# Small cargo aircraft: product brief

**What and for whom**
- An unmanned, electric fixed-wing cargo aircraft for operators who fly urgent parcels between small airfields. Today a van and driver make each trip.
- We build 5 a year.

**Payload and flight**
- Payload: 10 kg. Ready to load: 13 kg. Take-off: 23 kg.
- Endurance: 2.5 hours.
- Loads: 4 g in flight, 3 g on landing.
- Takes a parcel of 290 × 160 × 90 mm. One person changes the cargo in two minutes, with the aircraft rigged.

**Ground use**
- Paved runways of 300 m.
- Span at most 3.4 m, to fit the operators' shelters.
- Travels by van. No piece, once taken apart, may exceed 1.7 × 1.1 × 0.9 m.
- Two people rig it in ten minutes.
- Stands outdoors in dew and light rain.

**Must work with**
- Our 43.2 V ground equipment. Propulsion power up to 3.2 kW.
- Our autonomy set: stereo camera, lidar, vision computer, satellite positioning and radios.

**Safety**
- The loss of one flight controller, or of the main supply, must not end control. Control lasts 15 minutes after the main supply fails.

**Shop and suppliers**
- A general aircraft prototype shop: composites, woodwork, machining, welding, sheet work, moulding and printing. Outside firms do casting, forging, springs, heat treatment, coating and electronics.

---

**What 23 kg asks for**

I start with the wing. At 23 kg the weight is 226 N. A span of 3.02 m and a constant chord of 540 mm give 1.63 m². With a lift coefficient of 1.0 the stall is near 15 m/s, and at 20 m/s the wing needs only 0.57. I take 20 m/s as cruise. A constant chord lets most ribs share one outline.

The cargo is 43 percent of the take-off mass, so it must sit at the balance point. I put the middle of the bay 85.5 mm behind the leading edge. The empty aircraft should balance at about 100 mm, and loading moves that to (13 × 100 + 10 × 85.5) / 23 = 94 mm. I estimate the neutral point at 120 mm. The margin is therefore about 4 percent of the chord empty and 5 percent loaded, which is thin. The nose must grow, within the van's 1.7 m, to carry motor and batteries further forward, and the nose wheel as far with them, or the aircraft tips sooner. How far, and whether the aircraft still trims and lifts that wheel in time, has to be worked out. A short 10 kg parcel lying 100 mm too far aft would shift the balance by 43 mm and make the aircraft unstable. Two dividers hold short loads in the middle.

**Cargo out of the side**

A low wing would run its joiner through the bay. A high wing clears it, but then the joiner crosses above the cargo, its underside about 30 mm over the bay's top, so loading from above fails. Loading from below means working in the 175 mm under the belly. I choose a drawer that slides out of the right side, whose door is the fuselage's own skin. Two quarter-turn cams draw it shut on ramps in the frames.

A pusher propeller would clear the nose for sensors. But moving 1.3 kg of motor and propeller back by 1.4 m means moving 2.6 kg of batteries forward by 0.7 m. The fuselage would grow from 1.5 to about 2 m, and the van takes 1.7 m. So the propeller pulls, and the batteries sit behind it.

At the tail, two leaning fins do the work of three surfaces. They are small, so I turn the wing's underside up by 15.5 degrees toward the trailing edge, which lets the wing nearly trim itself at cruise. The price is that the tail cannot trim full flap in the air. 35 degrees down is a brake for the landing run only.

**Structure for five aircraft a year**

Carbon laminate would be lightest. It needs a mould for each skin and shell, and at five a year, with shapes still likely to change, I won't commit to moulds. Instead a skeleton of laser-cut birch plywood and 12 mm carbon tubes carries the main loads; only behind the main gear does the skin carry the tail alone. The fuselage skin is printed nylon powder, 1.2 mm thick and 1 mm at the tail cone. I split it so that no length exceeds 380 mm, which fits common large powder printers. The wing skin is 0.6 mm plywood, bent hot round one nose and bonded at the trailing edge. Paint and varnish keep out the damp.

At 4 g each wing panel lifts about 360 N net, acting 0.6 m out from the root. The joiner carries this in to the roof beams, 0.118 m inside the root: 360 × 0.718 = 258 N m. A 35 × 1.5 mm carbon joiner has a section modulus of 1,270 mm³ and sees 203 MPa. A 25 mm tube of the same wall would see 420 MPa, too much for my liking at a removable joint. Where the joiner ends, at most 136 N m remains, if the lift is spread evenly. Two spruce caps of 20 × 6 mm, 64 mm apart, take it at 136,000 / 64 / 120 = 18 MPa. A 16 mm rear joiner sets the incidence. It floats along the chord, so that it does not fight the main one. Two M4 screws from below hold each wing by an aluminium tongue.

**The drive and the servos**

A 110 rpm/V motor on 43.2 V turns at most 4,750 rpm, which suits a 640 mm four-blade propeller without gears. It gives about 0.087 N m per ampere, so 80 A makes 6.9 N m, or 6.4 after losses. The peak is 8.7 N m. On four bolts at 46 mm radius that is 47 N each. I expect 150 N of standing thrust.

Every moving surface and the nose wheel gets the same bought servo, rated 1.07 N m and 3.2 N m at peak. A flap at 20 m/s needs about 245 Pa × 0.058 m² × 0.117 m × 0.5 = 0.8 N m, an aileron less, and a ruddervator about 0.1. Arm and horn are both 45 mm, so the wing pushrods see 71 N in mid-travel and 87 N with a flap fully down, against 2.4 kN for their rod ends. Turning the loaded nose wheel at a standstill takes roughly 160 N × 0.8 × 11 mm = 1.4 N m, which is above the rating but below the peak. It should be steered rolling.

**Standing on three wheels**

The main gear is one bow of 7075 aluminium, 6 mm thick, cut flat and rolled down at both ends. On landing each wheel pushes with 360 N, 400 mm outside the bolts. Through the bolt holes that makes 144 N m on 437 mm³, or 330 MPa. 7075-T6 yields near 500 MPa and holds this once; 6061 would yield. Fatigue at the holes' edges has to be worked out. The bow flexes between rubber washers on aluminium posts, which carry the bolts' clamping metal on metal through a 9 mm plywood plate.

The nose strut slides in two bronze bushes against a 10 N/mm spring, with 45 mm of travel. The design load of 480 N is reached before the stop. The bushes' middles are only 36 mm apart. If I take wheel drag as a tenth of 480 N, the upper bush sees 48 × 169 / 36 = 225 N. An upright web ties the two bush plates into a box.

I fit no wheel brakes. Rolling friction of 5 percent alone stops the aircraft from 15 m/s in 15² / (2 × 0.49) = 230 m.

**Power and wiring**

Two 21.6 V packs in series give 648 Wh. Two flight controllers share two servo boards, because a single one would take all seven servos and the motor with it if it failed. Each board serves one side's surfaces and passes on the pulses of the controller still alive. The left one also steers the nose wheel, and the right one runs the motor. Each takes both supplies through electronic fuses of 15 A. That is above the 12 A of three stalled surface servos and below the 20 A that a regulator gives at its peak, so a shorted board should drop off. The left board's fuses must be raised to pass 16 A, as it also feeds the steering servo. One regulator runs on the packs, and a second on a small backup pack. On the battery panel, different plug series keep the voltages apart. Each wing's leads end in one keyed plug on a slack lead. The motor leads run under the battery tray, and both satellite receivers sit well behind them.

**Putting it together**

Frames, decks and tubes are bonded first, with the steering servo, motor and power units in place. The front shell slides on from the front, the rear shell from behind. Ribs, joiners, tail and gear follow. The avionics deck goes in through the drawer's doorway and comes out the same way. Then come cowl, wings, batteries and propeller, then the drawer, and last the arming plug. Pulling that plug stops the motor and leaves the controls alive.

**Against the brief**

- Payload 10 kg: met in layout; the 392 N floor load at 4 g is to be tested.
- 13 kg ready to load: missed. I estimate 14.8 kg, so 24.8 kg at take-off. Plywood and nylon cost that, and the stresses above rise with it. Saving 1.8 kg probably takes moulded carbon skins: will the buyer pay for the moulds, or accept the weight?
- 2.5 hours: missed with cargo. 648 Wh × 0.8 / 790 W is 40 minutes. A 1,300 Wh battery of 5.2 kg in the drawer should give about 2.5 hours with no other cargo, still to be tested, or about 2 hours with 4.8 kg beside it. With 10 kg aboard it takes at least 2.5 × 790 / 0.8 = 2,470 Wh, so 7.3 kg more battery: would the buyer accept shorter flights or smaller loads?
- Parcel: met. The clear space for its 290 × 160 × 90 mm is 327 × 186 × 104 mm, with the dividers out for this length.
- Span: met, 3.02 of 3.4 m.
- Van: met, within 1.7 × 1.1 × 0.9 m. The fuselage is 1.51 m long, 0.99 m wide over the joiner and at most 0.77 m high. A wing is 1.37 m long.
- 4 g and 3 g: at 24.8 kg the caps see 19 MPa, and spruce crushes near 35; the bow sees 334 MPa, below its yield. The joiner's 219 MPa has to be set against its maker's figure. The whole is to be tested.
- 43.2 V and 3.2 kW: met with charged packs. The 80 A limit gives 3.5 kW at 43.2 V, and less than 3.2 kW below 40 V. If the buyer means a ceiling, the speed controller must cap power too.
- Lost controller or supply: provided for. The backup's 9.4 Wh cover the 15 minutes at up to 37 W; I expect 20 minutes, to be tested. The one servo on each surface remains a single point of failure. A lost servo board leaves the other side's surfaces and, if it is the right one, no motor. Whether one side alone can land the aircraft has to be tested. So does whether a shorted board drops off without pulling the other down, and how the aircraft flies when the boards follow different controllers.
- Autonomy set: every unit has its place. Satellite reception is to be tested, because the carbon rear joiner crosses just above both receivers.
- 300 m runway: not shown. At 24.8 kg it stalls at 15.6 m/s and rolls out in 250 m, which leaves 50 m for the flare and a faster touchdown. Take-off and landing have to be worked out; wheel brakes may be needed.
- Cargo change and rigging time: to be tested.
- Dew and light rain: open. The door and hatches need seals, which aren't in the model yet.

The ground run worries me most. The main wheels stand behind the drawer, so the nose wheel carries about 70 percent of the weight and lifts only near 20 m/s. Held still at full thrust, 150 N × 0.355 m = 53 N m meets about 20 N m of weight, and the aircraft tips onto its nose. Empty, the weight holds only 145 N × 0.092 m = 13.4 N m, which 38 N of thrust would overcome. So the flight controllers must hold the throttle at 30 percent until the satellite receivers show 2 m/s, which is still to be programmed. On full packs of 50.4 V the motor then turns at most 0.3 × 50.4 × 110 = 1,660 rpm. As 3,800 rpm give 150 N, that makes at most 29 N. Rolling friction is about 12 N loaded, so the aircraft still moves off. After that the throttle opens over three seconds. Rolling freely, most of the thrust goes into speeding up the mass, which I estimate to lie 330 mm up: 150 × 0.025 + 7 × 0.33 = 6 N m remain against the 13.4. A wheel that jams at full thrust can still tip it, unless the longer nose carries the nose wheel 53 / 145 = 0.37 m ahead of the balance point; whether it can is still to be settled. The cap returns only when the receivers show a standstill and the pitot probe less than 10 m/s, and a lost reading changes nothing, so it can't cut in during flight. With the nose leg on its stop, the propeller clears the runway by 28 mm on round tyres. A nose tyre squashed by 13 mm uses that up, so its give at 570 N has to be measured, and the leg's travel cut if need be.

The model that follows doesn't have the longer nose yet. That holds up its release; so do the buyer's answers on weight and endurance, which may mean moulded skins or a larger aircraft.

design.py (build123d, millimetres) builds the pieces and their assembly, and ends with product, the parts list, where each made piece names the folder of its shop programs. Its other words: bodies: what moves as one, the first standing still; joins: how the copies of a body hold; joints: a tree, each at 0 in the pose drawn; stops: copies that meet at the end of a range; loops: pins that close a linkage; rolls: how it runs on the floor; springs: their two ends; cables: drawn only; order: each copy with the way it comes from, and how far; show: about six seconds of the product at work; along: threaded on before the wire is fixed; carries: the load of its use; yearly: how many are made in a year; spec: the ratings, loads, sizes and flows of such a product; drives: what moves each axis; tools: tool points with their payload; balances: it walks, flies, swims or balances; tolerances: datums, sizes and fits that matter, by piece. Part 1 of 4:

FILE: design.py
"""Cargo UAV: high wing, V-tail, tractor propeller, tricycle gear.

x runs along the span (+x is the aircraft's left), y aft from the wing's leading edge, z up from the runway.
"""

import math
from bisect import bisect
from functools import cache

from build123d import *
from build123d.topology import SkipClean


# ---------------------------------------------------------------- stock and fits
PLY, FRAME_T, THIN_PLY, RIB_T, SKIN = 6, 4, 3, 2, 0.6
WALL, TAIL_WALL = 1.2, 1
GLUE = 0.15  # bond line
SHELL_GLUE = 0.25  # bond line on sintered shells
SLOT_PLAY = 0.2
INSERT_D = 5  # M4 heat-set insert
M3_FREE, M4_FREE, M8_FREE = 3.4, 4.5, 8.2
PILOT = 2.3  # for tapping screws of 2.9

# ---------------------------------------------------------------- wing: a reflexed section of 14 percent, as tangent arcs over a flat underside
HALF_SPAN, ROOT_X, TIP_T, TIP_BEVEL = 1498, 168, 10, 30  # seams at the roots, where the wings come off, and at the tips
TIP_POCKET, TIP_RIM, TIP_POCKET_Y = 7.5, 8, (32, 90, 180, 290, 408)
CHORD, WING_Z, WING_TILT, EDGE_T = 540, 425, -1.5, 1.4
FLAT_FROM = 64
WING_ARCS = [(300, 8.5), (50, 14), (11, 113), (60, 14), (200, 18), (650, 16.5), (1400, 4)]  # radius, angle
ARC_LAND = 1  # flat between two rolled arcs
REFLEX, REFLEX_R = 15.5, 90  # the underside turns up to the trailing edge, so that the small tail can trim the wing
BACK_SLOPE = sum(angle for _, angle in WING_ARCS) - 180
WEDGE = BACK_SLOPE + REFLEX
SPAR_Y, CAP_W, CAP_T = 171, 20, 6
JOINER_AT, JOINER_D, JOINER_WALL, JOINER_REACH = (146, 35), 35, 1.5, 495
SLEEVE_OVER, SLEEVE_PLAY, DOUBLER_FROM = 2, 0.2, 116
REAR_JOINER_AT, REAR_JOINER_D, REAR_JOINER_REACH, REAR_JOINER_FLOAT = (385, 30), 16, 184, 1  # sets the incidence, in a slot along the chord
TONGUE_AT, TONGUE, TONGUE_HEAD, TONGUE_FLOAT = (338, 16), (28, 6, 20), (40, 5), 1  # width, thickness, reach into the stub
WING_SCREWS_AT, WING_SCREW_SEAT = [(ROOT_X - PLY - 10, TONGUE_AT[0] + y) for y in (-7, 7)], 6  # from below, through the stub's skin
WING_PLUG_AT, WING_PLUG, WING_PLUG_ROOM = (294, 32), (24, 12), 4  # the plug hangs on a slack lead, clear of the root rib
RIB_END, FUSELAGE_RIB_END, RIB_RIM = 520, 505, 8
RIB_WINDOWS = [(38, 114), (190, 266), (276, 378), (436, 476)]
PITOT_AT, PITOT_MAST, PITOT_PAD = (1000, 230), 8, 50

# ---------------------------------------------------------------- flaps and ailerons
FLAP, AILERON = (325, 820), (1050, 1408)  # from, to along the span
SURFACE_GAP = 2
HINGE_Y, HINGE_PIN, PIN_GRIP = 423, 4, 14  # one loose pin a wing, drawn out at the root with pliers
CUT_TOP_Y, CUT_BOTTOM_Y, REAR_SPAR_Y = 417, 413, 390
FLAP_UP, FLAP_DOWN, AILERON_UP, AILERON_DOWN = 10, 35, 20, 15
HINGE_W, HINGE_EYE, HINGE_NECK, HINGE_PLAY = 5, 10, 7, 0.3
HINGE_SLOTS = {FLAP: (-35, 45), AILERON: (-30, 50)}  # degrees of the nose that are open for a hinge
HINGE_TENON, RIB_TENON = 8, 12
INNER_HINGE = 0.14  # of the surface's length, from its middle
HORN_T, HORN_BOSS, HORN_SLOT = 3, 1, (5, 27)
COMB_Y, COMB_T, COMB_H = 34, 1.5, 12  # a notched strip that spaces a surface's ribs
SHORT_RIB, PLAIN_RIB_X = 82, 975  # from a surface's middle; along the span

# ---------------------------------------------------------------- servos and linkages
SERVO_L, SERVO_W, SERVO_UP, SERVO_DOWN, SERVO_END = 40.4, 20, 10, 26.7, 10.1  # standard servo case
SERVO_EARS, SERVO_EAR_T, SERVO_PITCH = 54.5, 2.5, (49.5, 10)
SERVO_MID = SERVO_END - SERVO_L / 2
SERVO_HOLES = [(SERVO_MID + i * SERVO_PITCH[0] / 2, j * SERVO_PITCH[1] / 2) for i in (-1, 1) for j in (-1, 1)]
SPLINE_D, SERVO_COLLAR, SPLINE_TOP, SPLINE_TAP = 5.9, 11.6, 15.4, 4.8  # 25-tooth spline
ARM_REACH, STEERING_REACH, ARM_TOP, BALL_W = 45, 28, 17.6, 6  # the arm's outer and inner hole
BALL_Z = ARM_TOP + BALL_W / 2
ROD_CENTRES, ROD_L, ROD_END_L, ROD_END_TAP = 70, 45, 21, 10
BAY, BAY_MID, BAY_R, BAY_LEDGE, BAY_FLANGE, COVER_T = (88, 86), (-19, -14), 6, 9, 6, 1.6
ARM_SLOT = (-28, 16.5, 6)  # ahead of the spline, behind it, wide
COVER_BEAM = (64, 2.5, 9)  # carries the servo's torque to the screws
COVER_SCREWS = [(i * (BAY[0] / 2 - 7), j * (BAY[1] / 2 - 7)) for i in (-1, 1) for j in (-1, 1)]

# ---------------------------------------------------------------- fuselage
# y, half width, bottom, top, fullness above, fullness below, height of the widest line
FUSELAGE = [
    (-444, 40, 288, 383, 2.6, 2.6, 338),
    (-432, 53, 276, 393, 2.6, 2.6, 336),
    (-400, 65, 264, 402, 2.5, 2.6, 335),
    (-300, 92, 241, 425, 2.5, 2.6, 336),
    (-200, 110, 220, 444, 2.6, 2.6, 338),
    (-100, 121, 201, 458, 2.7, 2.7, 341),
    (0, 124, 189, 468, 3.0, 2.9, 343),
    (120, 125, 179, 474, 3.1, 3.3, 343),
    (260, 125, 175, 478, 3.1, 3.6, 343),
    (420, 124, 177, 484, 3.0, 3.6, 345),
    (550, 118, 206, 488, 2.8, 3.3, 361),
    (700, 94, 277, 484, 2.6, 2.8, 395),
    (850, 60, 356, 479, 2.4, 2.4, 425),
    (960, 32, 416, 475, 2.2, 2.2, 447),
    (998, 17, 442, 472, 2.1, 2.1, 457),
    (1007, 7, 454, 467, 2, 2, 461),
]
NOSE_Y, TAIL_Y = FUSELAGE[0][0], FUSELAGE[-1][0]
COWL_SEAM, SEAM_GAP = -100, 0.8
MID_SEAM, TAIL_SEAM, LIP = 260, 628, 10  # bonded joints of the sintered lengths
ROOT_BLEND = (24, 42)  # reach of the fillet between wing and fuselage, at the leading edge and aft
SCOOP = [(-262, 83, 188), (-220, 83, 190), (-180, 80, 196), (-145, 75, 205), (-112, 68, 216)]  # y, half width, bottom
SCOOP_MID, SCOOP_FULL, GRILLE_Y = 275, 2.8, -256
COWL_SCREWS_AT = [(side * x, z) for x, z in ((96, 271), (78, 424)) for side in (-1, 1)]  # reached from the cargo bay
SHAFT_HOLE, HATCH_GAP = 44, 0.4
LOUVRE, LOUVRE_Y, LOUVRE_PITCH = (7, 56), -392, 12  # the motor's cooling air comes in under the nose
PACK_HATCH, PACK_HATCH_AT, PACK_HATCH_EDGE = (208, 79), (-216, 332.5), 7  # in the cowl's right side
NOSE_HATCH, NOSE_HATCH_Y, NOSE_HATCH_SCREWS, NOSE_HATCH_SEAT = (92, 74), -46, [(-39, -50), (39, -50)], 3.5  # under the steering servo

# ---------------------------------------------------------------- frames, tubes and decks
FIREWALL_Y, NOSE_FRAME_Y, BAY_FRAME_Y, GEAR_FRAME_Y, AFT_FRAME_Y, TAIL_FRAME_Y = -324, -90, 50, 350, 430, 604  # front faces
SEAM_FRAME_Y = MID_SEAM - PLY / 2
FRAME_THICK = {**dict.fromkeys((NOSE_FRAME_Y, BAY_FRAME_Y, GEAR_FRAME_Y, AFT_FRAME_Y, TAIL_FRAME_Y), FRAME_T), FIREWALL_Y: PLY, SEAM_FRAME_Y: PLY}
TUBE_D, TUBE_BORE = 12, 10
NOSE_TUBE_X, LONGERON_X = 50, 102
LOWER_TUBES_AT, UPPER_TUBES_AT, LONGERONS_AT = ([(-x, z), (x, z)] for x, z in ((NOSE_TUBE_X, 290), (NOSE_TUBE_X, 388), (LONGERON_X, 288)))
NOSE_TUBES_AT = LOWER_TUBES_AT + UPPER_TUBES_AT
TAB_W = 20
# underside, thickness, half width, half pitch of the tabs
TRAY, AVIONICS_DECK, AFT_SHELF = (296.2, THIN_PLY, 75, 27), (218, THIN_PLY, 84, 55), (400, THIN_PLY, 70, 40)
LOWER_PLATE, UPPER_PLATE, GEAR_PLATE = (207, 9, 48, 26), (246, PLY, 82, 26), (196, 9, 78, 45)
LEG_WEB_X, LEG_WEB_TENON = -19.5, 22  # a web between the lower and the upper plate takes the nose wheel's drag; tenons from each end
BRACKET, BRACKET_REACH, BRACKET_TENON = (21, 10), 15, 4.5  # the avionics deck lies on four, under the cargo drawer, and is reached through its door
WEB_FRONT, WEB_TENON_Y, WEB_TENON_Z = -156, -122, 340  # two webs stiffen the nose between its tubes; the right one is the socket panel
ROOF_X, ROOF_TENON_Z = 50, 430  # two beams over the drawer hang the nose and the cargo from the joiner
ROOF_WINDOWS = [(-66, 10), (24, 112), (182, 243)]

# ---------------------------------------------------------------- cargo drawer, in the right side, with its middle on the balance point
CARGO_Y, CARGO_Z, CARGO_HALF, CARGO_BACK = (NOSE_FRAME_Y + FRAME_T + 1, SEAM_FRAME_Y - 1), (299, 408), 100, 107
DOOR_Y, DOOR_Z, DOOR_GAP = (NOSE_FRAME_Y + 2.5, MID_SEAM - 0.5), (297, 410), 0.5  # the door is the fuselage's own skin, and closes on two frames
CARGO_TRAVEL, CARGO_LEDGE, CARGO_RIM, FLOOR_REACH, LID_T = 240, 7, 3, 116, 0.8
RAIL, RAIL_TOP_PLAY = (224, 21), 1.5  # it slides on two rails, under the roof beams
HAND_HOLE, HAND_HOLE_AT, PULL, PULL_Z, PULL_FLOOR = (80, 26), (-8, 384), (90, 26, 16), 338, 106  # pull: length, mouth, lip
LEAD_HOLE, LEAD_HOLE_AT = (30, 18), (-86, 315)  # for the lead of a range battery, to the socket panel
DIVIDER_PITCH, DIVIDER_PLACES, DIVIDER_EAR, DIVIDER_TABS, DIVIDERS = 26, 11, 4, 100, (-4, 4)  # two dividers keep a short load in the middle
CARGO_PAD, CARGO_PADS_AT = (20, 20, 22), [(20, 343), (150, 343)]  # foam that presses the drawer onto its cams
LOCK_INSET, LOCK_X, LOCK_D, LOCK_FLATS, LOCK_L, LOCK_CAM, LOCK_CAM_W, LOCK_DOOR = 18, -116, 16, 13.5, 25, 30, 17, 2
CAM_X, CAM_SLOT, CAM_RAMP = LOCK_X + LOCK_L + 0.2, (4.5, 50), (1.5, 14)  # the cams draw the door shut on ramps in the frames

# ---------------------------------------------------------------- tail: NACA 0012 fins; u along the chord, s along the span
FIN_ROOT, FIN_LEAN, FIN_TOE = (73, 630, 467), 28.5, 6
FIN_CHORD, FIN_SPAN, FIN_SWEEP, FIN_RAKE, FIN_THICK = 272, 314, 27.5, 4, 0.12
FIN_TIP = [(16, 0, 0, 1), (9, 1, 1, 0.97), (4, 6, 4, 0.8), (1, 15, 9, 0.5), (0, 26, 16, 0.22)]  # below the tip, nose in, tail in, thickness
FIN_WALL, FIN_BURIED, FIN_TE = 0.8, -45, 1.4
RUDDER_U, RUDDER, RUDDER_GAP, RUDDER_CUT, RUDDER_THROW = 212, (8, 267), 1.2, 5.6, 25
FIN_RODS = [(105, 10, 120), (152, 6, 200)]  # u, diameter, top
FIN_ROD_FOOT, FIN_RIBS_S = -55, (16, 110, 190)
RUDDER_SHAFT, RUDDER_FLAT, RUDDER_GRIP, TIP_PIN = 5, 0.5, 30, (3, 50)
TAIL_SERVO_S, COUPLER_D, COUPLER_TOP, COUPLER_GRIP = -38, 10, 26, 8
PINCH_X, PINCH_Z, PINCH_EARS, KEY_HOLE = -8.3, (15.6, 22.4), 5, 6  # the upper screw is reached through a hole under the fin
VENT_Y, VENT, VENT_SCREW = 820, (62, 112), 49  # air outlet and servo hatch

# ---------------------------------------------------------------- landing gear
WHEEL_D, WHEEL_W, TYRE_SHOULDER, TRACK, MAIN_Y, NOSE_LEG_Y = 100, 45, 13, 920, 393, 8
AXLE_Z = WHEEL_D / 2
HUB_D, HUB_SEAT, HUB_W, HUB_FLANGE, HUB_DISH, HUB_BORE, HUB_WAIST = 40, 32, 44, 3, 28, 13, (21, 22)
BEARING_BORE, BEARING_RACE, BEARING_D, BEARING_W, BEARING_OUT = 8, 10.6, 16, 5, 17  # 688; outer face from the wheel's middle
BEARING_FLOAT = 0.3  # the inboard bearing stops on the spacer, short of its shoulder
HUB_BEARING = BEARING_D - 0.01  # N7
AXLE_D, AXLE_HEAD, AXLE_THREAD, COLLAR_D, COLLAR_L = 7.98, (11, 4), 13, 10.5, 16
AXLE_HEXAGON, AXLE_CHAMFERS, CENTRE_HOLE = (10, 3.5), (0.8, 0.3), 2.5
LEAD_IN, DISH_SLOPE = 0.3, 2
LEG_FACE = BEARING_OUT + BEARING_FLOAT + COLLAR_L
BOW_T, BOW_TOP, BOW_R, BOW_W, BOW_END_W, BOW_SEAT, BOW_TAPER, BOW_FOOT = 6, 165, 105, 92, 52, 73, 235, 22
BOW_PITCH = (120, 48)
BOW_BOLTS = [(i * BOW_PITCH[0] / 2, j * BOW_PITCH[1] / 2) for i in (-1, 1) for j in (-1, 1)]
POST_D, POST_SPIGOT, POST_BORE, POST_PLAY, NUT_BAR = 16, 9, 6.2, 0.6, (14, 10)  # the bolts clamp washer, post and nut bar, metal on metal
BOW_RUBBER, BOW_RUBBER_GAP, BOW_WASHER = 3, 2.6, 1.6  # the bow flexes between rubber washers
FORK_T, FORK_W, FORK_R, FORK_UNDER, FORK_CORNER = 6, 36, 10, 108, 12
STRUT_D, STRUT_TOP, STRUT_TENON, STRUT_TAP = 13.95, 294, (10, 8, 5.7), 14  # it slides greased; tenon: diameter, flats, length
STRUT_FLANGE, STRUT_BODY = (24, 3), 16  # the flange seats the spring; the body's shoulder is the stop
STROKE, STEER, CROSS_PIN, CROSS_PIN_L = (-42, 3), 30, 3, 26
BUSH_D, BUSH_BORE, BUSH_L, BUSH_FLANGE = 18, 14.05, 12, (24, 3)  # the strut goes in while their glue is wet, and lines them up
SPRING_D, SPRING_WIRE, SPRING_COILS, SPRING_FREE = 23.5, 3.4, 17, 142  # 10 N a mm: 130 N fully out, 570 at the stop
SPRING_HOLE = 28  # in the belly
STEERING_HUB = (LOWER_PLATE[0] + BUSH_L + 0.4, sum(UPPER_PLATE[:2]) - BUSH_L - 0.4, 26)  # bottom, top, diameter
CROSS_PIN_Z = 230

# ---------------------------------------------------------------- propulsion
PROP_Y, PROP_Z, PROP_POSE, PROP_HUB, PROP_SHAFT = -458, 355, 31.5, (56, 18), 10  # the tips pass 125 over the runway, 28 with the nose leg on its stop
BLADE = [(20, 38, 16, 12), (45, 43, 20, 12), (90, 57, 22, 10), (145, 76, 19, 8), (205, 76, 15, 6), (262, 57, 12, 4.5), (320, 29, 10, 2.5)]  # radius, chord, pitch angle, thickness
SPINNER_D, SPINNER_L, SPINNER_SCREW, BACKPLATE_T = 72, 54, 5, 3
MOTOR_D, MOTOR_L, MOTOR_FOOT, MOTOR_PCD, MOTOR_STUD = 80, 68, 7, 30, 40
MOUNT_T, MOUNT_REACH, MOUNT_SPACER, MOUNT_WASHER = 4, 46, 10, 1
MOTOR_Y = FIREWALL_Y - MOUNT_WASHER - MOUNT_SPACER - MOUNT_T
PROP_SEAT = MOTOR_Y - PROP_Y - PROP_HUB[1] / 2 - BACKPLATE_T

# ---------------------------------------------------------------- electrics: length along x, y, z and place
PACK, PACK_Y, STRAP, STRAPS_Y = (74, 130, 66), -236, (20, 1.2), (-273, -215)
PACK_STOP, PACK_PLUG_L, TRAY_HOLE_Y = (130, 8), 18, -100
XT90, XT30, EC5 = (11, 22, 20), (5.2, 10.2, 12), (10, 20.5, 24)  # sockets: thick, wide, long; each voltage has its own series
RANGE_SOCKET_AT, PACK_SOCKETS_AT, BACKUP_SOCKET_AT = (-140, 311), [(-140, 333), (-140, 355)], (-120, 357)  # on the socket panel, facing the hatch
ESC, ESC_Y, ESC_SCREWS = (52, 80, 22), -146, [(x, y) for x in (-18, 18) for y in (4, 32)]
CAMERA, CAMERA_Z, CAMERA_EYES, GRILLE_T = (90, 22, 25), 212, 50, 1.5
LIDAR_Y, LIDAR_Z, LIDAR_D, LIDAR_PAD, LIDAR_SCREW = 100, 177, 50, 76, 32
ARMING_AT = (-30, -28)
BOARD, BOARD_T, BOARD_AT, BOARD_HOLES, STANDOFF = (49, 72), 1.6, (33, 199), (41, 64), 10
BOARDS_AT = [(BOARD_AT[0] + side * 25.5, BOARD_AT[1]) for side in (1, -1)]  # one for each side's surfaces; plugs are placed from the middle of both
BOARD_INPUTS, BOARD_SIGNALS = ([(x, y) for x in (-33, -17, 17, 33)] for y in (-29, -12))
BOARD_OUTPUTS, MOTOR_CHANNEL, BOARD_R = [(x, y) for x in (-31, -11, 9, 29) for y in (28, 13)], 3, 3
COMPUTER, COMPUTER_AT, COMPUTER_HOLES = (56, 85, 22), (-54, 194), (49, 58)  # holes of a Raspberry Pi
PILOT_PLATE, PILOT_PLATE_Y, DAMPER, DAMPERS = (130, 66), 107, (8, 8), (116, 52)
AUTOPILOT = (39, 55, 16)
# units that are held down by foam tape: size, place on their deck
FUSE, CONTROL_FUSE, CONTROL_FUSES_AT = ((18, 46, 16), (0, -135)), (12, 30, 14), [(28, -128), (41.5, -128)]
BACKUP_PACK, POWER_MODULE, BUS_HUB = ((22, 58, 30), (63.5, -124)), ((26, 34, 14), (-62, -50)), ((44, 16, 8), (58, 151))
REGULATOR, REGULATORS_AT = (30, 54, 14), [(64, -48), (64, 16)]
RADIO, RECEIVER = ((30, 50, 13), (-64, 18)), ((18, 36, 10), (-32, 26))
GNSS_AT = (38, 403)  # both far from the motor's current, for their compasses

UP, DOWN = (Align.CENTER, Align.CENTER, Align.MIN), (Align.CENTER, Align.CENTER, Align.MAX)


# ================================================================ outlines of strips that are bent round tangent arcs
def heading_of(degrees):
    return Vector(math.cos(math.radians(degrees)), math.sin(math.radians(degrees)))


def strip_side(start, heading, steps, inset=0.0):
    """Lines and arcs of a strip that turns right. A step is a length, or (radius, angle); inset is measured inward."""
    edges, point = [], Vector(start) + heading_of(heading - 90) * inset
    for step in steps:
        if isinstance(step, tuple):
            radius, angle = step[0] - inset, step[1]
            centre = point + heading_of(heading - 90) * radius
            middle, end = (centre + heading_of(heading + 90 - angle * part) * radius for part in (0.5, 1))
            edges.append(Edge.make_three_point_arc(point, middle, end))
            heading -= angle
        else:
            end = point + heading_of(heading) * step
            edges.append(Edge.make_line(point, end))
        point = end
    return edges


def strip_inside(start, heading, steps, inset=0.0):
    """The face that the strip encloses."""
    edges = strip_side(start, heading, steps, inset)
    return Face(Wire([*edges, Edge.make_line(edges[-1] @ 1, edges[0] @ 0)]))


def strip_section(start, heading, steps, thickness):
    """The strip's own cross-section."""
    outer, inner = strip_side(start, heading, steps), strip_side(start, heading, steps, thickness)
    return Face(Wire([*outer, Edge.make_line(outer[-1] @ 1, inner[-1] @ 1), *inner, Edge.make_line(inner[0] @ 0, outer[0] @ 0)]))


WING_NOSE = [step for arc in WING_ARCS for step in (arc, ARC_LAND)][:-1]
WING_CREST = strip_side((FLAT_FROM, 0), 180, WING_NOSE)[-1] @ 1
EDGE_UNDER = Vector(CHORD, WING_CREST.Y - (CHORD - WING_CREST.X) * math.tan(math.radians(BACK_SLOPE)) - EDGE_T)
WEDGE_TIP = EDGE_UNDER + heading_of(REFLEX) * (EDGE_T * math.cos(math.radians(BACK_SLOPE)) / math.sin(math.radians(WEDGE)))
WEDGE_AXIS = heading_of(REFLEX - WEDGE / 2)
KNEE = Vector(CHORD - EDGE_UNDER.Y / math.tan(math.radians(REFLEX)), 0)
KNEE_RUN = REFLEX_R * math.tan(math.radians(REFLEX / 2))
HINGE_FROM_TIP = (WEDGE_TIP.X - HINGE_Y) / WEDGE_AXIS.X
HINGE_Z, HINGE_R = WEDGE_TIP.Y - HINGE_FROM_TIP * WEDGE_AXIS.Y, HINGE_FROM_TIP * math.sin(math.radians(WEDGE / 2))
SURFACE_CHORD = (EDGE_UNDER - Vector(HINGE_Y, HINGE_Z)).dot(heading_of(REFLEX))
BOW_LEG_X = TRACK / 2 - LEG_FACE
BOW_LEG = BOW_TOP - BOW_R - AXLE_Z + BOW_FOOT
BOW_PATH = ((-BOW_LEG_X, AXLE_Z - BOW_FOOT), 90, [BOW_LEG, (BOW_R, 90), 2 * (BOW_LEG_X - BOW_R), (BOW_R, 90), BOW_LEG])
FORK_LEG = FORK_UNDER - FORK_R - AXLE_Z + FORK_W / 2
FORK_PATH = ((-LEG_FACE - FORK_T, AXLE_Z - FORK_W / 2), 90, [FORK_LEG, (FORK_R + FORK_T, 90), LEG_FACE - FORK_R + FORK_W / 2])
WING = Pos(0, 0, WING_Z) * Rot(WING_TILT, 0, 0)


def wedge_path(under, over):
    """From the underside round the nose to the back, each ending so far short of the point where they would meet."""
    rise, back = (WEDGE_TIP - KNEE).length - KNEE_RUN - under, (WEDGE_TIP - WING_CREST).length - over
    return WEDGE_TIP - heading_of(REFLEX) * under, 180 + REFLEX, [rise, (REFLEX_R, REFLEX), KNEE.X - KNEE_RUN - FLAT_FROM, *WING_NOSE, back]


def wing_path(end=CHORD):
    """From the underside at end, round the nose and back to end."""
    return wedge_path(*[(WEDGE_TIP.X - end) / math.cos(math.radians(slope)) for slope in (REFLEX, BACK_SLOPE)])


def surface_path(end=SURFACE_CHORD):
    """The same for flaps and ailerons, which lie on their underside and whose nose is round about the hinge."""
    return (end, -HINGE_R), 180, [end, (HINGE_R, 180 + WEDGE), end]


@cache
def wing_height(y):
    """Height of the wing's upper surface above its flat underside."""
    return (strip_inside(*wing_path()) & Edge.make_line((y, -1), (y, CHORD))).bounding_box().max.Y


# ================================================================ the fuselage's skin, blended into the wing
FUSELAGE_Y = [row[0] for row in FUSELAGE]
RATES = [[(v - u) / (b[0] - a[0]) for u, v in zip(a, b)] for a, b in zip(FUSELAGE, FUSELAGE[1:])]
SLOPES = [RATES[0], *([2 * p * q / (p + q) if p * q > 0 else 0 for p, q in zip(a, b)] for a, b in zip(RATES, RATES[1:])), RATES[-1]]


def fuselage_row(y):
    """The row at y, on smooth curves through the given ones."""
    k = min(max(bisect(FUSELAGE_Y, y) - 1, 0), len(RATES) - 1)
    h = FUSELAGE_Y[k + 1] - FUSELAGE_Y[k]
    t = min(max((y - FUSELAGE_Y[k]) / h, -0.1), 1.1)
    a, b, p, q = (1 + 2 * t) * (1 - t) ** 2, t * t * (3 - 2 * t), t * (1 - t) ** 2 * h, t * t * (t - 1) * h
    return [a * u + b * v + p * s + q * r for u, v, s, r in zip(FUSELAGE[k], FUSELAGE[k + 1], SLOPES[k], SLOPES[k + 1])]


def off_fuselage(x, y, z):
    """How far a point lies outside the plain fuselage."""

    def size(row):
        _, half, bottom, top, above, below, mid = row
        high, n = (top - mid, above) if z > mid else (mid - bottom, below)
        u, v = abs(x) / half + 1e-9, abs(z - mid) / high + 1e-9
        scale = (u**n + v**n) ** (1 / n)
        return scale, math.hypot((u / scale) ** (n - 1) / half, (v / scale) ** (n - 1) / high)

    scale, across = size(fuselage_row(y))
    along = (size(fuselage_row(y + 0.1))[0] - scale) / 0.1
    return (scale - 1) / math.hypot(across, along / max(scale, 1))


@cache
def wing_circles(tail_radius):
    """Centre, radius, middle direction and half angle of the section's arcs, with a round trailing edge."""
    arcs = [e for e in strip_side(*wing_path()) if e.geom_type == GeomType.CIRCLE]
    circles = [(e.arc_center, e.radius, e @ 0.5 - e.arc_center, e.length / e.radius / 2) for e in arcs]
    tail = WEDGE_TIP - WEDGE_AXIS * (tail_radius / math.sin(math.radians(WEDGE / 2)))
    circles.append((tail, tail_radius, WEDGE_AXIS, math.radians(180 - WEDGE) / 2))
    turned = [(c.rotate(Axis.Z, WING_TILT), r, way.rotate(Axis.Z, WING_TILT), half) for c, r, way, half in circles]
    return [(c.X, c.Y + WING_Z, r, math.atan2(way.Y, way.X), half) for c, r, way, half in turned]


def off_wing(y, z, tail_radius):
    """How far a point lies outside the wing."""
    return max(
        math.hypot(y - cy, z - cz) * math.cos(max(abs(math.remainder(math.atan2(z - cz, y - cy) - way, math.tau)) - half, 0)) - radius
        for cy, cz, radius, way, half in wing_circles(tail_radius)
    )


def blend(a, b, reach):
    """The nearer of two faces, with a fillet between them."""
    return min(a, b) - max(reach - abs(a - b), 0) ** 2 / (4 * reach)


def off_skin(x, y, z, tail_radius=1.3):
    """How far a point lies outside the centre section; the fuselage is rounded off beyond both of its seams."""
    ends = max(COWL_SEAM - 75 - y, y - TAIL_SEAM - 75)
    reach = ROOT_BLEND[0] + (ROOT_BLEND[1] - ROOT_BLEND[0]) * math.sin(math.pi / 2 * min(max(y / SPAR_Y, 0), 1)) ** 2
    return blend(-blend(-off_fuselage(x, y, z), -ends, 60), off_wing(y, z, tail_radius), reach)


def crossing(outside, low, high):
    """Where outside(t) turns positive between low and high."""
    for _ in range(17):
        middle = (low + high) / 2
        low, high = (low, middle) if outside(middle) > 0 else (middle, high)
    return (low + high) / 2


def closed_spline(points):
    """A smooth ring through the points, in two halves."""
    count = len(points)
    ways = [(8 * (Vector(points[(k + 1) % count]) - Vector(points[k - 1])) - Vector(points[(k + 2) % count]) + Vector(points[k - 2])) / 12 for k in range(count)]
    step = count // 2
    runs = [[k % count for k in range(first, first + step + 1)] for first in (0, step)]
    return Wire([Edge.make_spline([points[k] for k in run], [ways[run[0]], ways[run[-1]]], parameters=list(range(step + 1)), scale=False) for run in runs])


def arcs_through(points):
    """Arcs through each three points of a row, as a laser cuts them."""
    return [Edge.make_three_point_arc(*points[k : k + 3]) for k in range(0, len(points) - 2, 2)]


def ring_face(ring):
    """A ring of points round the fuselage as a flat face, with x across and z up."""
    return Face(Wire(arcs_through([(p.X, p.Z) for p in ring + ring[:1]])))


def fuselage_ring(y, inset=0.0, count=40):
    """Points round the fuselage at y, from the keel on."""
    _, half, bottom, top, _, _, mid = fuselage_row(y)
    points = []
    for k in range(count):
        dx, dz = half * math.sin(math.tau * k / count), -math.cos(math.tau * k / count)
        dz *= top - mid if dz > 0 else mid - bottom
        t = crossing(lambda t: off_fuselage(dx * t, y, mid + dz * t) + inset, 0.1, 1.3)
        points.append(Vector(dx * t, y, mid + dz * t))
    return points


def fuselage_loft(stations, inset=0.0):
    return Solid.make_loft([closed_spline(fuselage_ring(y, inset)) for y in stations])


def between(start, end, count):
    return [start + (end - start) * k / (count - 1) for k in range(count)]


@cache
def centre_section(inset, tail_radius, around=100, across=24):
    """Fuselage, root fillets and wing stubs as one loft, from the left wing over the keel line to the right one."""
    circles = wing_circles(tail_radius)
    (y0, z0, nose, *_), (y1, z1, *_) = min(circles[:-1], key=lambda circle: circle[2]), circles[-1]
    y0 -= nose / 2
    half_chord, lines = (y1 - y0) / 2, []
    for k in range(around):
        turn = math.tau * (k / around - 0.33)
        turn -= 0.27 * math.sin(2 * turn)

        def place(out):
            along = math.hypot(half_chord, out) * math.cos(turn)
            return (y0 + y1) / 2 + along, (z0 + z1) / 2 + along * (z1 - z0) / (y1 - y0) + out * math.sin(turn)

        def on_skin(way):
            dx, out = way[0] / math.hypot(*way), way[1] / math.hypot(*way)
            t = crossing(lambda t: off_skin(dx * t, *place(out * t), tail_radius) + inset, 1, 460)
            return dx * t, out * t

        rib = crossing(lambda out: off_wing(*place(out), tail_radius) + inset, 0, 80)
        keel = on_skin((0, 1))[1]
        rough = [(ROOT_X, rib), *(on_skin((ROOT_X * math.cos(a), rib + keel * math.sin(a))) for a in between(0, math.pi / 2, 40)[1:])]
        for _ in range(2):  # even steps along the skin, closer near the wing
            run = [0.0]
            for a, b in zip(rough, rough[1:]):
                run.append(run[-1] + math.dist(a, b))
            spots = [run[-1] * (0.45 * t + 0.55 * t * t) for t in between(0, 1, across + 1)[1:-1]]
            ways = [[u + (v - u) * (s - run[i]) / (run[i + 1] - run[i]) for u, v in zip(rough[i], rough[i + 1])] for s in spots for i in [bisect(run, s) - 1]]
            rough = [rough[0], *map(on_skin, ways), (0, keel)]
        stub = [(ROOT_X + 6 * j, rib) for j in range(5, 0, -1)]
        lines.append([(x, *place(out)) for x, out in stub + rough])
    left = list(zip(*lines))
    right = [[(-x, y, z) for x, y, z in ring] for ring in left[-2::-1]]
    return Solid.make_loft([closed_spline(ring) for ring in left + right])


def slab(y0, y1):
    return Solid.make_box(2 * ROOT_X, y1 - y0, 1000, Plane((-ROOT_X, y0, 0)))


@cache
def centre_shell():
    """The skin between the outer loft and the inner one, open toward both wings."""
    outer, inner = (centre_section(*sizes).faces() for sizes in ((0, 1.3), (WALL, 3.4)))
    ends = [faces.filter_by(GeomType.PLANE).sort_by(Axis.X) for faces in (outer, inner)]
    rims = [Face(a.outer_wire(), [b.outer_wire()]) for a, b in zip(*ends)]
    return Solid(Shell([*outer.filter_by(GeomType.BSPLINE), *inner.filter_by(GeomType.BSPLINE), *rims]))


def centre_length(y0, y1):
    """The centre section's shell between two seams."""
    return centre_shell() & slab(y0, y1)


def scoop_ring(y, half, bottom, inset=0.0, count=32):
    """Points round the air scoop; its upper part lies inside the cowl."""
    points = []
    for k in range(count):
        u, v = math.sin(math.tau * k / count), -math.cos(math.tau * k / count)
        size = (abs(u) ** SCOOP_FULL + abs(v) ** SCOOP_FULL) ** (1 / SCOOP_FULL)
        points.append(Vector((half - inset) * u / size, y, SCOOP_MID + (SCOOP_MID - bottom - inset) * v / size))
    return points


def foil_half(part):
    """Half thickness of a NACA four-digit section of thickness 1, at that part of its chord."""
    return 1.4845 * math.sqrt(part) - 0.63 * part - 1.758 * part**2 + 1.4215 * part**3 - 0.518 * part**4


def foil(chord, thickness, edge, end=1.0, wall=0.0, camber=0.0):
    """A section with its nose at the origin and its chord along x, cut square at end, less a wall."""
    points = []
    for k in range(-14, 15):
        part = end * (1 - math.cos(math.pi * k / 22)) / (1 - math.cos(math.pi * 14 / 22))
        half = thickness * foil_half(part) + edge / 2 * part
        slope = math.atan2(thickness * (foil_half(part + 1e-6) - foil_half(part)), chord * 1e-6)
        side = (k > 0) - (k < 0)
        points.append((chord * part + wall * math.sin(slope), side * (half - wall * math.cos(slope)) + 4 * camber * part * (1 - part)))
    return Wire([Edge.make_spline(points, parameters=list(range(len(points)))), Edge.make_line(points[-1], points[0])])


# ================================================================ wing
RIB_INSET = SKIN + GLUE
CAP_TOP = min(wing_height(SPAR_Y + way * CAP_W / 2) for way in (-1, 1)) - RIB_INSET
WEB_BOTTOM, WEB_H = RIB_INSET + CAP_T, CAP_TOP - RIB_INSET - 2 * CAP_T
PANEL_L = HALF_SPAN - ROOT_X
SURFACES = (FLAP, AILERON)
SERVO_Y = HINGE_Y - ROD_CENTRES
ROD_OFFSET = HORN_T / 2 + HORN_BOSS + BALL_W / 2  # the pushrod beside the surface's middle
FULL_RIBS_X = sorted([*(x for a, b in SURFACES for x in (a - SURFACE_GAP - RIB_T, b + SURFACE_GAP)), PLAIN_RIB_X, HALF_SPAN - RIB_T])
SHORT_RIBS_X = [sum(surface) / 2 + way * SHORT_RIB - RIB_T / 2 for surface in SURFACES for way in (-1, 1)]
BAYS_AT = [(sum(surface) / 2 + ROD_OFFSET + BAY_MID[0], SERVO_Y + BAY_MID[1]) for surface in SURFACES]
SPAR_H = wing_height(REAR_SPAR_Y + RIB_T) - 2 * RIB_INSET


def hinges_of(surface):
    length = surface[1] - surface[0]
    outer = length / 2 - RIB_T - HINGE_PLAY - HINGE_W / 2
    return [-outer, -INNER_HINGE * length, INNER_HINGE * length, outer]


def surface_ribs_of(surface):
    """Each rib's first face, from the surface's middle."""
    clear = HINGE_W / 2 + HINGE_PLAY
    return [x + clear if x > 0 else x - clear - RIB_T for x in hinges_of(surface)] + [-HORN_T / 2 - RIB_T]


def wing_skin(side):
    """One sheet round the nose; its two edges are bonded to each other at the trailing edge."""
    with BuildPart() as skin:
        with BuildSketch(Plane.YZ.offset(ROOT_X)):
            add(strip_section(*wing_path(), SKIN))
        extrude(amount=PANEL_L)
        for start, end in SURFACES:
            with BuildSketch(Plane.YZ.offset(start - SURFACE_GAP)):
                Polygon((CUT_BOTTOM_Y, -1), (CHORD + 1, -1), (CHORD + 1, 3 * HINGE_Z), (CUT_TOP_Y, 3 * HINGE_Z), (CUT_TOP_Y, HINGE_Z), (CUT_BOTTOM_Y, HINGE_Z), align=None)
            extrude(amount=end - start + 2 * SURFACE_GAP, mode=Mode.SUBTRACT)
        with BuildSketch():  # servo bays
            with Locations(*BAYS_AT):
                RectangleRounded(*BAY, BAY_R)
            if side > 0:
                with Locations(PITOT_AT):
                    Circle(PITOT_MAST / 2 + GLUE)
        extrude(amount=2, both=True, mode=Mode.SUBTRACT)
        if side < 0:
            mirror(about=Plane.YZ, mode=Mode.REPLACE)
    return skin.part


def make_left_wing_skin():
    return wing_skin(1)


def make_right_wing_skin():
    return wing_skin(-1)


def rib_window(start, end):
    under = [(y, RIB_RIM + 3 * (y < FLAT_FROM) + max(y - KNEE.X, 0) * math.tan(math.radians(REFLEX))) for y in (start, end)]
    with BuildSketch() as window:
        Polygon(*under, *[(y, wing_height(y) - RIB_RIM) for y in (end, start)], align=None)
        fillet(window.vertices(), min(8, (wing_height(end) - RIB_RIM - under[1][1]) / 3))
    return window.sketch


def rib_sketch(windows):
    """A wing rib with its notches for the spar and its holes for the sleeve and the hinge pin."""
    with BuildSketch() as rib:
        add(strip_inside(*wing_path(RIB_END), RIB_INSET))
        with Locations((SPAR_Y, WEB_BOTTOM - CAP_T), (SPAR_Y, CAP_TOP)):
            Rectangle(CAP_W + SLOT_PLAY, 2 * CAP_T, mode=Mode.SUBTRACT)
        with Locations((SPAR_Y, WEB_BOTTOM + WEB_H)):
            Rectangle(RIB_T + SLOT_PLAY, WEB_H, mode=Mode.SUBTRACT)
        with Locations(JOINER_AT):
            Circle((JOINER_D + SLEEVE_OVER) / 2 + GLUE, mode=Mode.SUBTRACT)
        with Locations((HINGE_Y, HINGE_Z)):
            Circle(HINGE_PIN / 2 + HINGE_PLAY, mode=Mode.SUBTRACT)
        for window in windows:
            add(rib_window(*window), mode=Mode.SUBTRACT)
    return rib.sketch


def make_rib():
    with BuildPart() as rib:
        with BuildSketch():
            add(rib_sketch(RIB_WINDOWS))
        extrude(amount=RIB_T)
    return rib.part


def make_short_rib():
    with BuildPart() as rib:
        with BuildSketch():
            add(rib_sketch(RIB_WINDOWS))
            Rectangle(2 * REAR_SPAR_Y, CHORD, mode=Mode.INTERSECT)
            with Locations((REAR_SPAR_Y, HINGE_Z)):
                Rectangle(2 * RIB_T, RIB_TENON)
        extrude(amount=RIB_T)
    return rib.part


def make_rib_doubler():
    """Takes the load from the joiner's end to the spar."""
    with BuildPart() as doubler:
        with BuildSketch():
            add(rib_sketch([]))
            with Locations((DOUBLER_FROM, 0)):
                Rectangle(SPAR_Y - (RIB_T + SLOT_PLAY) / 2 - DOUBLER_FROM, CHORD, align=(Align.MIN, Align.CENTER), mode=Mode.INTERSECT)
        extrude(amount=PLY)
    return doubler.part


def make_pitot_pad():
    with BuildPart() as pad:
        with BuildSketch():
            Rectangle(2 * (PITOT_AT[0] - PLAIN_RIB_X - RIB_T - GLUE), PITOT_PAD)
            Circle(PITOT_MAST / 2 + GLUE, mode=Mode.SUBTRACT)
        extrude(amount=THIN_PLY)
    return pad.part


def make_root_rib():
    with BuildPart() as rib:
        with BuildSketch():
            add(rib_sketch(RIB_WINDOWS[:2] + RIB_WINDOWS[3:]))
            with Locations(WING_PLUG_AT):
                RectangleRounded(*[size + 2 * WING_PLUG_ROOM for size in WING_PLUG], WING_PLUG_ROOM, mode=Mode.SUBTRACT)
            with Locations(TONGUE_AT):
                Rectangle(TONGUE[0] + SLOT_PLAY, TONGUE[1] + SLOT_PLAY, mode=Mode.SUBTRACT)
            with Locations(REAR_JOINER_AT):
                SlotCenterToCenter(2 * REAR_JOINER_FLOAT, REAR_JOINER_D + SLEEVE_PLAY, mode=Mode.SUBTRACT)
            with Locations((HINGE_Y, HINGE_Z)):
                Circle(PIN_GRIP / 2, mode=Mode.SUBTRACT)
        extrude(amount=PLY)
    return rib.part


def make_fuselage_rib():
    with BuildPart() as rib:
        with BuildSketch():
            add(strip_inside(*wing_path(FUSELAGE_RIB_END), WALL + GLUE))
            for window in RIB_WINDOWS[:2] + RIB_WINDOWS[3:]:
                add(rib_window(*window), mode=Mode.SUBTRACT)
            for at, d in ((JOINER_AT, JOINER_D), (REAR_JOINER_AT, REAR_JOINER_D)):
                with Locations(at):
                    Circle(d / 2 + GLUE, mode=Mode.SUBTRACT)
            with Locations(WING_PLUG_AT):
                Rectangle(WING_PLUG[0] + SLOT_PLAY, WING_PLUG[1] + SLOT_PLAY, mode=Mode.SUBTRACT)
            with Locations(TONGUE_AT):
                Rectangle(TONGUE[0] + 2 * TONGUE_FLOAT, TONGUE[1] + 2 * TONGUE_FLOAT, mode=Mode.SUBTRACT)
        extrude(amount=PLY)
    return rib.part


TONGUE_UNDER = TONGUE_AT[1] - TONGUE[1] / 2
TONGUE_HOLES = [(x - ROOT_X, y - TONGUE_AT[0]) for x, y in WING_SCREWS_AT]


def make_wing_tongue():
    """Its head lies behind the root rib; x runs outboard from the root."""
    width, thickness, reach = TONGUE
    with BuildPart() as tongue:
        with BuildSketch() as outline:
            with Locations((PLY, 0)):
                Rectangle(2 * PLY + reach, width, align=(Align.MAX, Align.CENTER))
                Rectangle(*TONGUE_HEAD[::-1], align=(Align.MIN, Align.CENTER))
            chamfer(outline.vertices().group_by(Axis.X)[0], 3)
            with Locations(*TONGUE_HOLES):
                Circle(2, mode=Mode.SUBTRACT)  # M4
        extrude(amount=thickness)
    return tongue.part


def make_tongue_block():
    """Bonded behind the fuselage rib; the wing screws draw the tongue down on it."""
    width, _, reach = TONGUE
    with BuildPart() as block:
        with Locations((-PLY, 0, WING_SCREW_SEAT)):
            Box(reach, width + 2 * TONGUE_FLOAT, TONGUE_UNDER - WING_SCREW_SEAT, align=(Align.MAX, Align.CENTER, Align.MIN))
            with GridLocations(0, width + 2 * TONGUE_FLOAT + 3, 1, 2):  # cheeks
                Box(reach, 3, TONGUE_AT[1] + 2, align=(Align.MAX, Align.CENTER, Align.MIN))
        with Locations(*TONGUE_HOLES):
            Cylinder(M4_FREE / 2 + 0.5, TONGUE_UNDER, align=UP, mode=Mode.SUBTRACT)
    return block.part


def make_spar_cap():
    with BuildPart() as cap:
        Box(PANEL_L, CAP_W, CAP_T, align=UP)
    return cap.part


def make_spar_web():
    ribs = sorted(x + RIB_T / 2 - ROOT_X for x in FULL_RIBS_X + SHORT_RIBS_X)
    with BuildPart() as web:
        with BuildSketch():
            Rectangle(PANEL_L, WEB_H, align=Align.MIN)
            with Locations(*[(x, 0) for x in ribs]):
                Rectangle(RIB_T + SLOT_PLAY, WEB_H, mode=Mode.SUBTRACT)
            Rectangle(2 * PLY + SLOT_PLAY, WEB_H, mode=Mode.SUBTRACT)
            for start, end in zip(ribs[1:], ribs[2:]):  # lightened beyond the joiner
                count = int((end - start) / 50)
                with Locations(((start + end) / 2, WEB_H / 2)), GridLocations((end - start) / count, 0, count, 1):
                    Circle(14, mode=Mode.SUBTRACT)
        extrude(amount=RIB_T)
    return web.part


def rear_spar(surface):
    with BuildPart() as spar:
        with BuildSketch():
            Rectangle(surface[1] - surface[0] + 2 * SURFACE_GAP, SPAR_H, align=(Align.CENTER, Align.MIN))
            with Locations(*[(x, HINGE_Z - RIB_INSET) for x in hinges_of(surface)]):
                Rectangle(HINGE_W + SLOT_PLAY, HINGE_TENON + SLOT_PLAY, mode=Mode.SUBTRACT)
            with Locations(*[(x, HINGE_Z - RIB_INSET) for x in (-SHORT_RIB, SHORT_RIB)]):
                Rectangle(RIB_T + SLOT_PLAY, RIB_TENON + SLOT_PLAY, mode=Mode.SUBTRACT)
            _, _, inner, outer = hinges_of(surface)
            count = int((outer - SHORT_RIB) / 44)
            with Locations(*[(way * (outer + SHORT_RIB) / 2, SPAR_H / 2) for way in (-1, 1)]), GridLocations((outer - SHORT_RIB - 10) / count, 0, count, 1):
                Circle(15, mode=Mode.SUBTRACT)
            with Locations((0, SPAR_H / 2)):
                SlotOverall(2 * inner - 30, 30, mode=Mode.SUBTRACT)
        extrude(amount=RIB_T)
    return spar.part


def make_flap_spar():
    return rear_spar(FLAP)


def make_aileron_spar():
    return rear_spar(AILERON)


def tip_outline(inset):
    """The wing's section run out to a sharp trailing edge."""
    short = inset / math.tan(math.radians(WEDGE / 2))
    return Wire(strip_side(*wedge_path(short, short), inset))


def tip_pocket():
    with BuildSketch() as pocket:
        Polygon((TIP_POCKET_Y[0], TIP_RIM + 3), (TIP_POCKET_Y[-1], TIP_RIM), *[(y, wing_height(y) - TIP_RIM) for y in TIP_POCKET_Y[::-1]], align=None)
        fillet(pocket.vertices(), 6.5)
    return pocket.sketch


def wing_tip(side):
    lean = math.tan(math.radians(TIP_BEVEL))
    with BuildPart() as tip:
        add(Solid.make_loft([Pos(0, 0, z) * tip_outline(z * lean) for z in (0, TIP_T)], ruled=True))
        Box(2 * CHORD, CHORD, CHORD, mode=Mode.INTERSECT)
        extrude(tip_pocket(), amount=TIP_POCKET, dir=(0, 0, 1), mode=Mode.SUBTRACT)
        if side < 0:
            mirror(about=Plane.XZ, mode=Mode.REPLACE)
    return tip.part


def make_left_wing_tip():
    return wing_tip(1)


def make_right_wing_tip():
    return wing_tip(-1)


# ================================================================ flaps and ailerons, about the middle of their hinge line
def surface_skin(surface):
    half = (surface[1] - surface[0]) / 2
    stations = [-half, *(x + way * (HINGE_W / 2 + HINGE_PLAY) for x in hinges_of(surface) for way in (-1, 1)), half]
    with BuildPart() as skin, SkipClean():
        for k, (start, end) in enumerate(zip(stations, stations[1:])):  # every second length is slotted for a hinge
            with BuildSketch(Plane.YZ.offset(start)):
                add(strip_section(*surface_path(), SKIN))
                if k % 2:
                    Polygon((0, 0), *[tuple(heading_of(180 - angle) * 2 * HINGE_R)[:2] for angle in HINGE_SLOTS[surface][::-1]], align=None, mode=Mode.SUBTRACT)
            extrude(amount=end - start, dir=(1, 0, 0), clean=False)
        with BuildSketch(Plane.XY.offset(-HINGE_R)), Locations((0, sum(HORN_SLOT) / 2)):
            Rectangle(HORN_T + SLOT_PLAY, HORN_SLOT[1] - HORN_SLOT[0] + SLOT_PLAY)
        extrude(amount=SKIN, clean=False, mode=Mode.SUBTRACT)
    return skin.part


def make_flap_skin():
    return surface_skin(FLAP)


def make_aileron_skin():
    return surface_skin(AILERON)


def make_surface_rib():
    with BuildPart() as rib:
        with BuildSketch():
            add(strip_inside(*surface_path(SURFACE_CHORD - 15), RIB_INSET))
            with Locations((COMB_Y, RIB_INSET - HINGE_R)):
                Rectangle(COMB_T + SLOT_PLAY, COMB_H, mode=Mode.SUBTRACT)
            with Locations((COMB_Y + 17, -9.5)):
                Circle(10.5, mode=Mode.SUBTRACT)
            with Locations((COMB_Y + 37, -14.5)):
                Circle(6, mode=Mode.SUBTRACT)
            with PolarLocations(13.5, 3, 90, 270):
                Circle(6.5, mode=Mode.SUBTRACT)
            Circle(HINGE_PIN / 2 + HINGE_PLAY / 2, mode=Mode.SUBTRACT)
        extrude(amount=RIB_T)
    return rib.part


def comb(surface):
    with BuildPart() as strip:
        with BuildSketch():
            Rectangle(surface[1] - surface[0], COMB_H, align=(Align.CENTER, Align.MIN))
            with Locations(*[(x + RIB_T / 2, COMB_H) for x in surface_ribs_of(surface)]):
                Rectangle(RIB_T + SLOT_PLAY, COMB_H, mode=Mode.SUBTRACT)
        extrude(amount=COMB_T)
    return strip.part


def make_flap_comb():
    return comb(FLAP)


def make_aileron_comb():
    return comb(AILERON)

def make_hinge():
    reach = HINGE_Y - REAR_SPAR_Y - RIB_T
    with BuildPart() as hinge:
        with BuildSketch(Plane.XZ):
            Circle(HINGE_EYE / 2)
            Rectangle(reach, HINGE_NECK, align=(Align.MAX, Align.CENTER))
            with Locations((-reach, 0)):
                Rectangle(RIB_T, HINGE_TENON, align=(Align.MAX, Align.CENTER))
            Circle((HINGE_PIN + HINGE_PLAY) / 2, mode=Mode.SUBTRACT)
        extrude(amount=HINGE_W / 2, both=True)
        with Locations((1 - reach, 0, 0)):
            Box(2, 12, 22)  # foot
    return hinge.part


def make_horn():
    (front, rear), (x, z, _) = HORN_SLOT, heading_of(-90 - REFLEX) * ARM_REACH
    with BuildPart() as horn:
        with BuildSketch(Plane.XZ):
            Polygon(
                (front, 7), (front, -HINGE_R), (front - 3, -HINGE_R - 6), (x - 2.5, z + 4), (x + 2.5, z - 4),
                (rear + 4, -HINGE_R - 2), (rear + 4, -HINGE_R), (rear, -HINGE_R), (rear, 5), align=None,
            )
            with Locations((x, z)):
                Circle(5.2)
        extrude(amount=HORN_T / 2, both=True)
        with Locations(Location((x, 0, z), (90, 0, 0))):
            Cylinder(3.5, HORN_T + 2 * HORN_BOSS)
            Cylinder(1.6, HORN_T + 2 * HORN_BOSS, mode=Mode.SUBTRACT)
    return horn.part


def make_servo_frame():
    """Bonded into the lower skin, whose outside is z = 0."""
    width, length = BAY
    with BuildPart() as frame:
        with BuildSketch():
            RectangleRounded(width + 2 * BAY_FLANGE, length + 2 * BAY_FLANGE, BAY_R + BAY_FLANGE)
        extrude(amount=-1)
        with BuildSketch():
            RectangleRounded(width - 2 * GLUE, length - 2 * GLUE, BAY_R)
        extrude(amount=2.5)
        with BuildSketch():
            RectangleRounded(width - 2 * BAY_LEDGE, length - 2 * BAY_LEDGE, 3)
        extrude(amount=5, both=True, mode=Mode.SUBTRACT)
        with Locations(*COVER_SCREWS):
            Cylinder(3.5, 9, align=UP)
            Cylinder(PILOT / 2, 20, mode=Mode.SUBTRACT)
        with BuildSketch(Plane.XY.offset(-1)):  # recess for the cover
            RectangleRounded(width - 4, length - 4, 4)
        extrude(amount=COVER_T, mode=Mode.SUBTRACT)
    return frame.part


def servo_cover(side):
    """The servo lies on it, with its ears screwed to two posts."""
    ears_x, axis_y = -BAY_MID[0] - BALL_Z, -BAY_MID[1]
    with BuildPart() as cover:
        with BuildSketch(Plane.XY.offset(-1)):
            RectangleRounded(BAY[0] - 4.6, BAY[1] - 4.6, 4)
            with Locations(*COVER_SCREWS):
                Circle(1.6, mode=Mode.SUBTRACT)
            with Locations((ears_x + ARM_TOP - 2, axis_y + sum(ARM_SLOT[:2]) / 2)):
                SlotOverall(ARM_SLOT[1] - ARM_SLOT[0], ARM_SLOT[2], rotation=90, mode=Mode.SUBTRACT)
        extrude(amount=COVER_T)
        for way in (-1, 1):
            post_y, beam_y = axis_y + SERVO_MID + way * (SERVO_L / 2 + 4.3), way * (BAY[1] / 2 - BAY_LEDGE - 0.5 - COVER_BEAM[1] / 2)
            with Locations((ears_x - 4, post_y)):
                Box(8, 8, HINGE_Z + SERVO_W / 2, align=UP)
            with Locations((ears_x - 4, (post_y + beam_y) / 2)):
                Box(8, abs(beam_y - post_y), COVER_BEAM[2], align=UP)
            with Locations((0, beam_y)):
                Box(*COVER_BEAM, align=UP)
        with BuildSketch(Plane.YZ.offset(ears_x)):
            with Locations(*[(axis_y + x, HINGE_Z + y) for x, y in SERVO_HOLES]):
                Circle(PILOT / 2)
        extrude(amount=-8, mode=Mode.SUBTRACT)
        if side < 0:
            mirror(about=Plane.XZ, mode=Mode.REPLACE)
    return cover.part


def make_left_servo_cover():
    return servo_cover(1)


def make_right_servo_cover():
    return servo_cover(-1)


# ================================================================ fuselage shells
CARGO_MID, CARGO_L, LOCK_Z = sum(CARGO_Y) / 2, CARGO_Y[1] - CARGO_Y[0], sum(CARGO_Z) / 2
FLOOR_Z, ROOF_Z = CARGO_Z[0] + WALL, CARGO_Z[1] + RAIL_TOP_PLAY
LOCKS_Y = (CARGO_Y[0] + LOCK_INSET, CARGO_Y[1] - LOCK_INSET)
LIDAR_SCREWS = [tuple(heading_of(45 + 90 * k) * LIDAR_SCREW)[:2] for k in range(4)]
FIN = Pos(*FIN_ROOT) * Rot(0, 0, FIN_TOE) * Rot(0, FIN_LEAN, 0) * Rot(0, 0, 90)
KEEL_SLOPE = math.degrees(math.atan2(fuselage_row(VENT_Y + VENT_SCREW)[2] - fuselage_row(VENT_Y - VENT_SCREW)[2], 2 * VENT_SCREW))
VENT_PLANE = Plane(Pos(0, VENT_Y, fuselage_row(VENT_Y)[2]) * Rot(KEEL_SLOPE, 0, 0))
LIP_ROOT = COWL_SEAM - 8
TAIL_STATIONS = [*between(TAIL_SEAM, 960, 12), 978, 990, 998, 1003, 1005.5]


def block(xs, ys, zs):
    """A box between two values on each axis."""
    return Solid.make_box(xs[1] - xs[0], ys[1] - ys[0], zs[1] - zs[0], Plane((xs[0], ys[0], zs[0])))


def inside(ends, by):
    return ends[0] + by, ends[1] - by


@cache
def cowl_loft(inside):
    stations = [NOSE_Y + y for y in (4, 9, 17, 28, 44, 66)] + between(-345, COWL_SEAM - 45, 7)
    if inside:
        return fuselage_loft([NOSE_Y + 2, *stations[1:], LIP_ROOT], WALL)
    return fuselage_loft([NOSE_Y, NOSE_Y + 1.5, *stations, COWL_SEAM - SEAM_GAP])


def pack_hatch_prism(inset):
    with BuildPart() as prism:
        with BuildSketch(Plane.YZ), Locations(PACK_HATCH_AT):
            RectangleRounded(PACK_HATCH[0] - 2 * inset, PACK_HATCH[1] - 2 * inset, 8 - inset)
        extrude(amount=-ROOT_X)
    return prism.part


def pack_hatch_seat(way):
    """A screw's place on the skin, with z outward and x toward the hatch's end."""
    y, z = PACK_HATCH_AT[0] + way * (PACK_HATCH[0] / 2 - PACK_HATCH_EDGE), PACK_HATCH_AT[1]
    ahead, here, behind = (crossing(lambda x: off_fuselage(x, y + step, z), 0, ROOT_X) for step in (-2, 0, 2))
    slope = (behind - ahead) / 4
    return Plane((-here, y, z), x_dir=(-way * slope, way, 0), z_dir=(-1, -slope, 0)).location


PACK_HATCH_SEATS = [pack_hatch_seat(way) for way in (-1, 1)]


def make_cowl():
    mouth = (SCOOP[0][0] - 1, *SCOOP[0][1:])
    with BuildPart() as room:
        add(cowl_loft(True))
        add(Solid.make_loft([closed_spline(scoop_ring(*row, WALL)) for row in (mouth, *SCOOP[1:])]))
        add(Solid.extrude(Face(closed_spline(fuselage_ring(LIP_ROOT, WALL + 1))), (0, 30, 0)))
        for x, z in COWL_SCREWS_AT:  # lugs
            with BuildSketch(Plane.XZ.offset(-NOSE_FRAME_Y)):
                SlotCenterPoint((x + math.copysign(8, x), z + math.copysign(8, z - PROP_Z)), (x, z), 11)
            extrude(amount=16, mode=Mode.SUBTRACT)
    with BuildPart() as cowl:
        add(cowl_loft(False))
        add(Solid.make_loft([closed_spline(scoop_ring(*row)) for row in SCOOP]))
        lip = Pos(0, -SEAM_GAP, 0) * Face(closed_spline(fuselage_ring(COWL_SEAM, WALL + SHELL_GLUE)))
        add(Solid.extrude(lip, (0, NOSE_FRAME_Y - COWL_SEAM + SEAM_GAP, 0)))
        add(room.part, mode=Mode.SUBTRACT)
        with BuildSketch(Plane.XZ.offset(-NOSE_Y)):
            with Locations((0, PROP_Z)):
                Circle(SHAFT_HOLE / 2)
        extrude(amount=4, both=True, mode=Mode.SUBTRACT)
        with BuildSketch(), Locations((0, LOUVRE_Y)), GridLocations(LOUVRE_PITCH, 0, 5, 1):
            SlotOverall(LOUVRE[1], LOUVRE[0], rotation=90)
        extrude(amount=PROP_Z - MOTOR_D / 2, mode=Mode.SUBTRACT)
        with BuildSketch(Plane.XZ.offset(-NOSE_FRAME_Y)):
            with Locations(*COWL_SCREWS_AT):
                Circle(INSERT_D / 2)
        extrude(amount=8, mode=Mode.SUBTRACT)
        add(pack_hatch_prism(0), mode=Mode.SUBTRACT)
        with Locations(*PACK_HATCH_SEATS), Locations((0, 0, -2)):  # tabs for the hatch
            Cylinder(5.5, 7, align=DOWN)
            Box(PACK_HATCH_EDGE + 5.5, 10, 4, align=(Align.MIN, Align.CENTER, Align.MAX))
            with Locations((PACK_HATCH_EDGE + 1, 0, 0)):
                Box(4.5, 10, 1.5, align=(Align.MIN, Align.CENTER, Align.MIN))
            Cylinder(INSERT_D / 2, 7, align=DOWN, mode=Mode.SUBTRACT)
    return cowl.part
